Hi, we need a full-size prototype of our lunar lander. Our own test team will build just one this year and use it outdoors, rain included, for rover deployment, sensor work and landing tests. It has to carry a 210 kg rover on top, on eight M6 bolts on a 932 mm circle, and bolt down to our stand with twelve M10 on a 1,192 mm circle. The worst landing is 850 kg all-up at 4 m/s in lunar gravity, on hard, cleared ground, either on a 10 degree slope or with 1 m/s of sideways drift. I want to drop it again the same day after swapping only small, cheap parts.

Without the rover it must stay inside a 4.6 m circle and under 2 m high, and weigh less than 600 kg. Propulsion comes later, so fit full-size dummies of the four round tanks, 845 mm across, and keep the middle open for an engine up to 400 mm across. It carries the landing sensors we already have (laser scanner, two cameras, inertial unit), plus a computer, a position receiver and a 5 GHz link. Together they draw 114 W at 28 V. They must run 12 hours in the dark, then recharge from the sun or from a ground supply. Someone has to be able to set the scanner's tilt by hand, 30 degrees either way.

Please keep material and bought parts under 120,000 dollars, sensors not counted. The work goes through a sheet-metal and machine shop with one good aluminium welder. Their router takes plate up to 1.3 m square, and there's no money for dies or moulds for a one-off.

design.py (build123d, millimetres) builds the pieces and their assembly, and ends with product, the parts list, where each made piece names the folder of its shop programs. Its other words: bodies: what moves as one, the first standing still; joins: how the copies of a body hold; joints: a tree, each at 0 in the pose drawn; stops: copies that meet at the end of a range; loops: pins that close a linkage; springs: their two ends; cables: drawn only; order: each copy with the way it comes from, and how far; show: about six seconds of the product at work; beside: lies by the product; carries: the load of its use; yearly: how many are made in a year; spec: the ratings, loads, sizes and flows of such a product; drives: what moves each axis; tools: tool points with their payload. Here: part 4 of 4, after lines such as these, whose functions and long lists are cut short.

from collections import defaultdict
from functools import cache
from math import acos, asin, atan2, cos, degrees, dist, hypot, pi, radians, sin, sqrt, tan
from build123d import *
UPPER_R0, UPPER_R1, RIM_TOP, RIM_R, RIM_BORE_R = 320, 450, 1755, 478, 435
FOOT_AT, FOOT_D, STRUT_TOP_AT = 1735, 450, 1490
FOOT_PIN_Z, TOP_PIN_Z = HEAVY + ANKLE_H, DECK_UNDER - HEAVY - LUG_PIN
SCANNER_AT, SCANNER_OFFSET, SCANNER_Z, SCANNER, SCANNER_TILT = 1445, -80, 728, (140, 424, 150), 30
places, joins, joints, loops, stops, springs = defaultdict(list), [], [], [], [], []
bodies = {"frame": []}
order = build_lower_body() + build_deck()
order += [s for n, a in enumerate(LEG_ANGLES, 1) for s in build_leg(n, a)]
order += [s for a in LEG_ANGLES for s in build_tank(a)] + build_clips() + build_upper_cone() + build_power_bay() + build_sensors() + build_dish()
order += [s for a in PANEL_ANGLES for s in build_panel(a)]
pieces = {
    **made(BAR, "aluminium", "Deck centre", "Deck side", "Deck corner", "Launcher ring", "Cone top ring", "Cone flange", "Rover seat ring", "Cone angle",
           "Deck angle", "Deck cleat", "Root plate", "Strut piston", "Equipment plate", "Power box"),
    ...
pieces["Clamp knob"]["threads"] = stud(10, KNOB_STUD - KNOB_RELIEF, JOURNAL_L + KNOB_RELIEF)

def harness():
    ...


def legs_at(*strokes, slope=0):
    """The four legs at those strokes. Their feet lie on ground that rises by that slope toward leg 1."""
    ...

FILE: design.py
product = {
    "name": "Lunar lander prototype",
    "yearly": 1,
    "pieces": pieces,
    "bodies": bodies,
    "joins": joins,
    "joints": joints,
    "loops": loops,
    "stops": stops,
    # Each cartridge shortens between head and piston as a spring would, but it crushes once, gives nothing back, and is then replaced
    "springs": springs,
    # The landing works the legs, and a hand sets the scanner: no axis has a motor
    "drives": [],
    "tools": [{"on": "Rover seat ring-1", "at": [0, 0, RIM_TOP], "payload_kg": 210}],
    "carries": [{"on": ["Rover seat ring-1"], "newtons": 2060}],
    "beside": ["Ground plug-1"],
    # Battery: eight cells, 28 V 54 Ah, full at 32 V. Each of its three sockets has a 15 A fuse in its case.
    # Array: two modules, 30 V 8.3 A each, one cable each to the tracker, which charges through socket 1 (11 A at most: the modules face opposite ways).
    # Ground supply: 28 V 10 A, from the plug along leg 1 to the breakaway inlet, and on to the charger, which gives 32 V 8 A to socket 3.
    #   The charger blocks the way back, so inlet and cord are dead without the supply. The cord pulls out of the inlet when the lander is lifted.
    # Bus: socket 2 to J1 of the power board, fuse 7.5 A, then the arming switch on J2, which cuts every load.
    #   J3, 28 V, fuse 5 A: computer, 2.9 A. It feeds both cameras (12 V), the receiver (5 V) and the dish (24 V) through their data cables.
    #   J4, 28 V, fuse 2 A: laser scanner, 0.9 A; data cable to the computer.
    #   J5, 12 V from the converter, fuse 1 A: inertial unit, 0.5 A; data cable to the computer.
    "cables": harness(),
    "order": order,
    "show": [
        {"move": {"scanner tilt": SCANNER_TILT}, "seconds": 0.7},
        {"move": {"scanner tilt": -SCANNER_TILT}, "seconds": 1},
        {"move": {"scanner tilt": 0}, "seconds": 0.5},
        {"move": legs_at(80, 0, 0, 0, slope=10), "seconds": 1.2},
        {"move": legs_at(133, 50, 0, 50, slope=8), "seconds": 1.2},
        {"move": legs_at(133, 87, 141, 87), "seconds": 1.4},
    ],
    "spec": {"grams": 500000, "size": [None, None, 1770], "volts": 28, "watts": 114, "run_hours": 12,
             "loads": [{"on": "Foot disc-4", "newtons": 16000, "way": [0, 0, 1], "at": [0, -FOOT_AT, 0]},
                       {"on": "Foot post-4", "newtons": 8000, "way": [1, 0, 0], "at": [0, -FOOT_AT, FOOT_PIN_Z]}]},
}
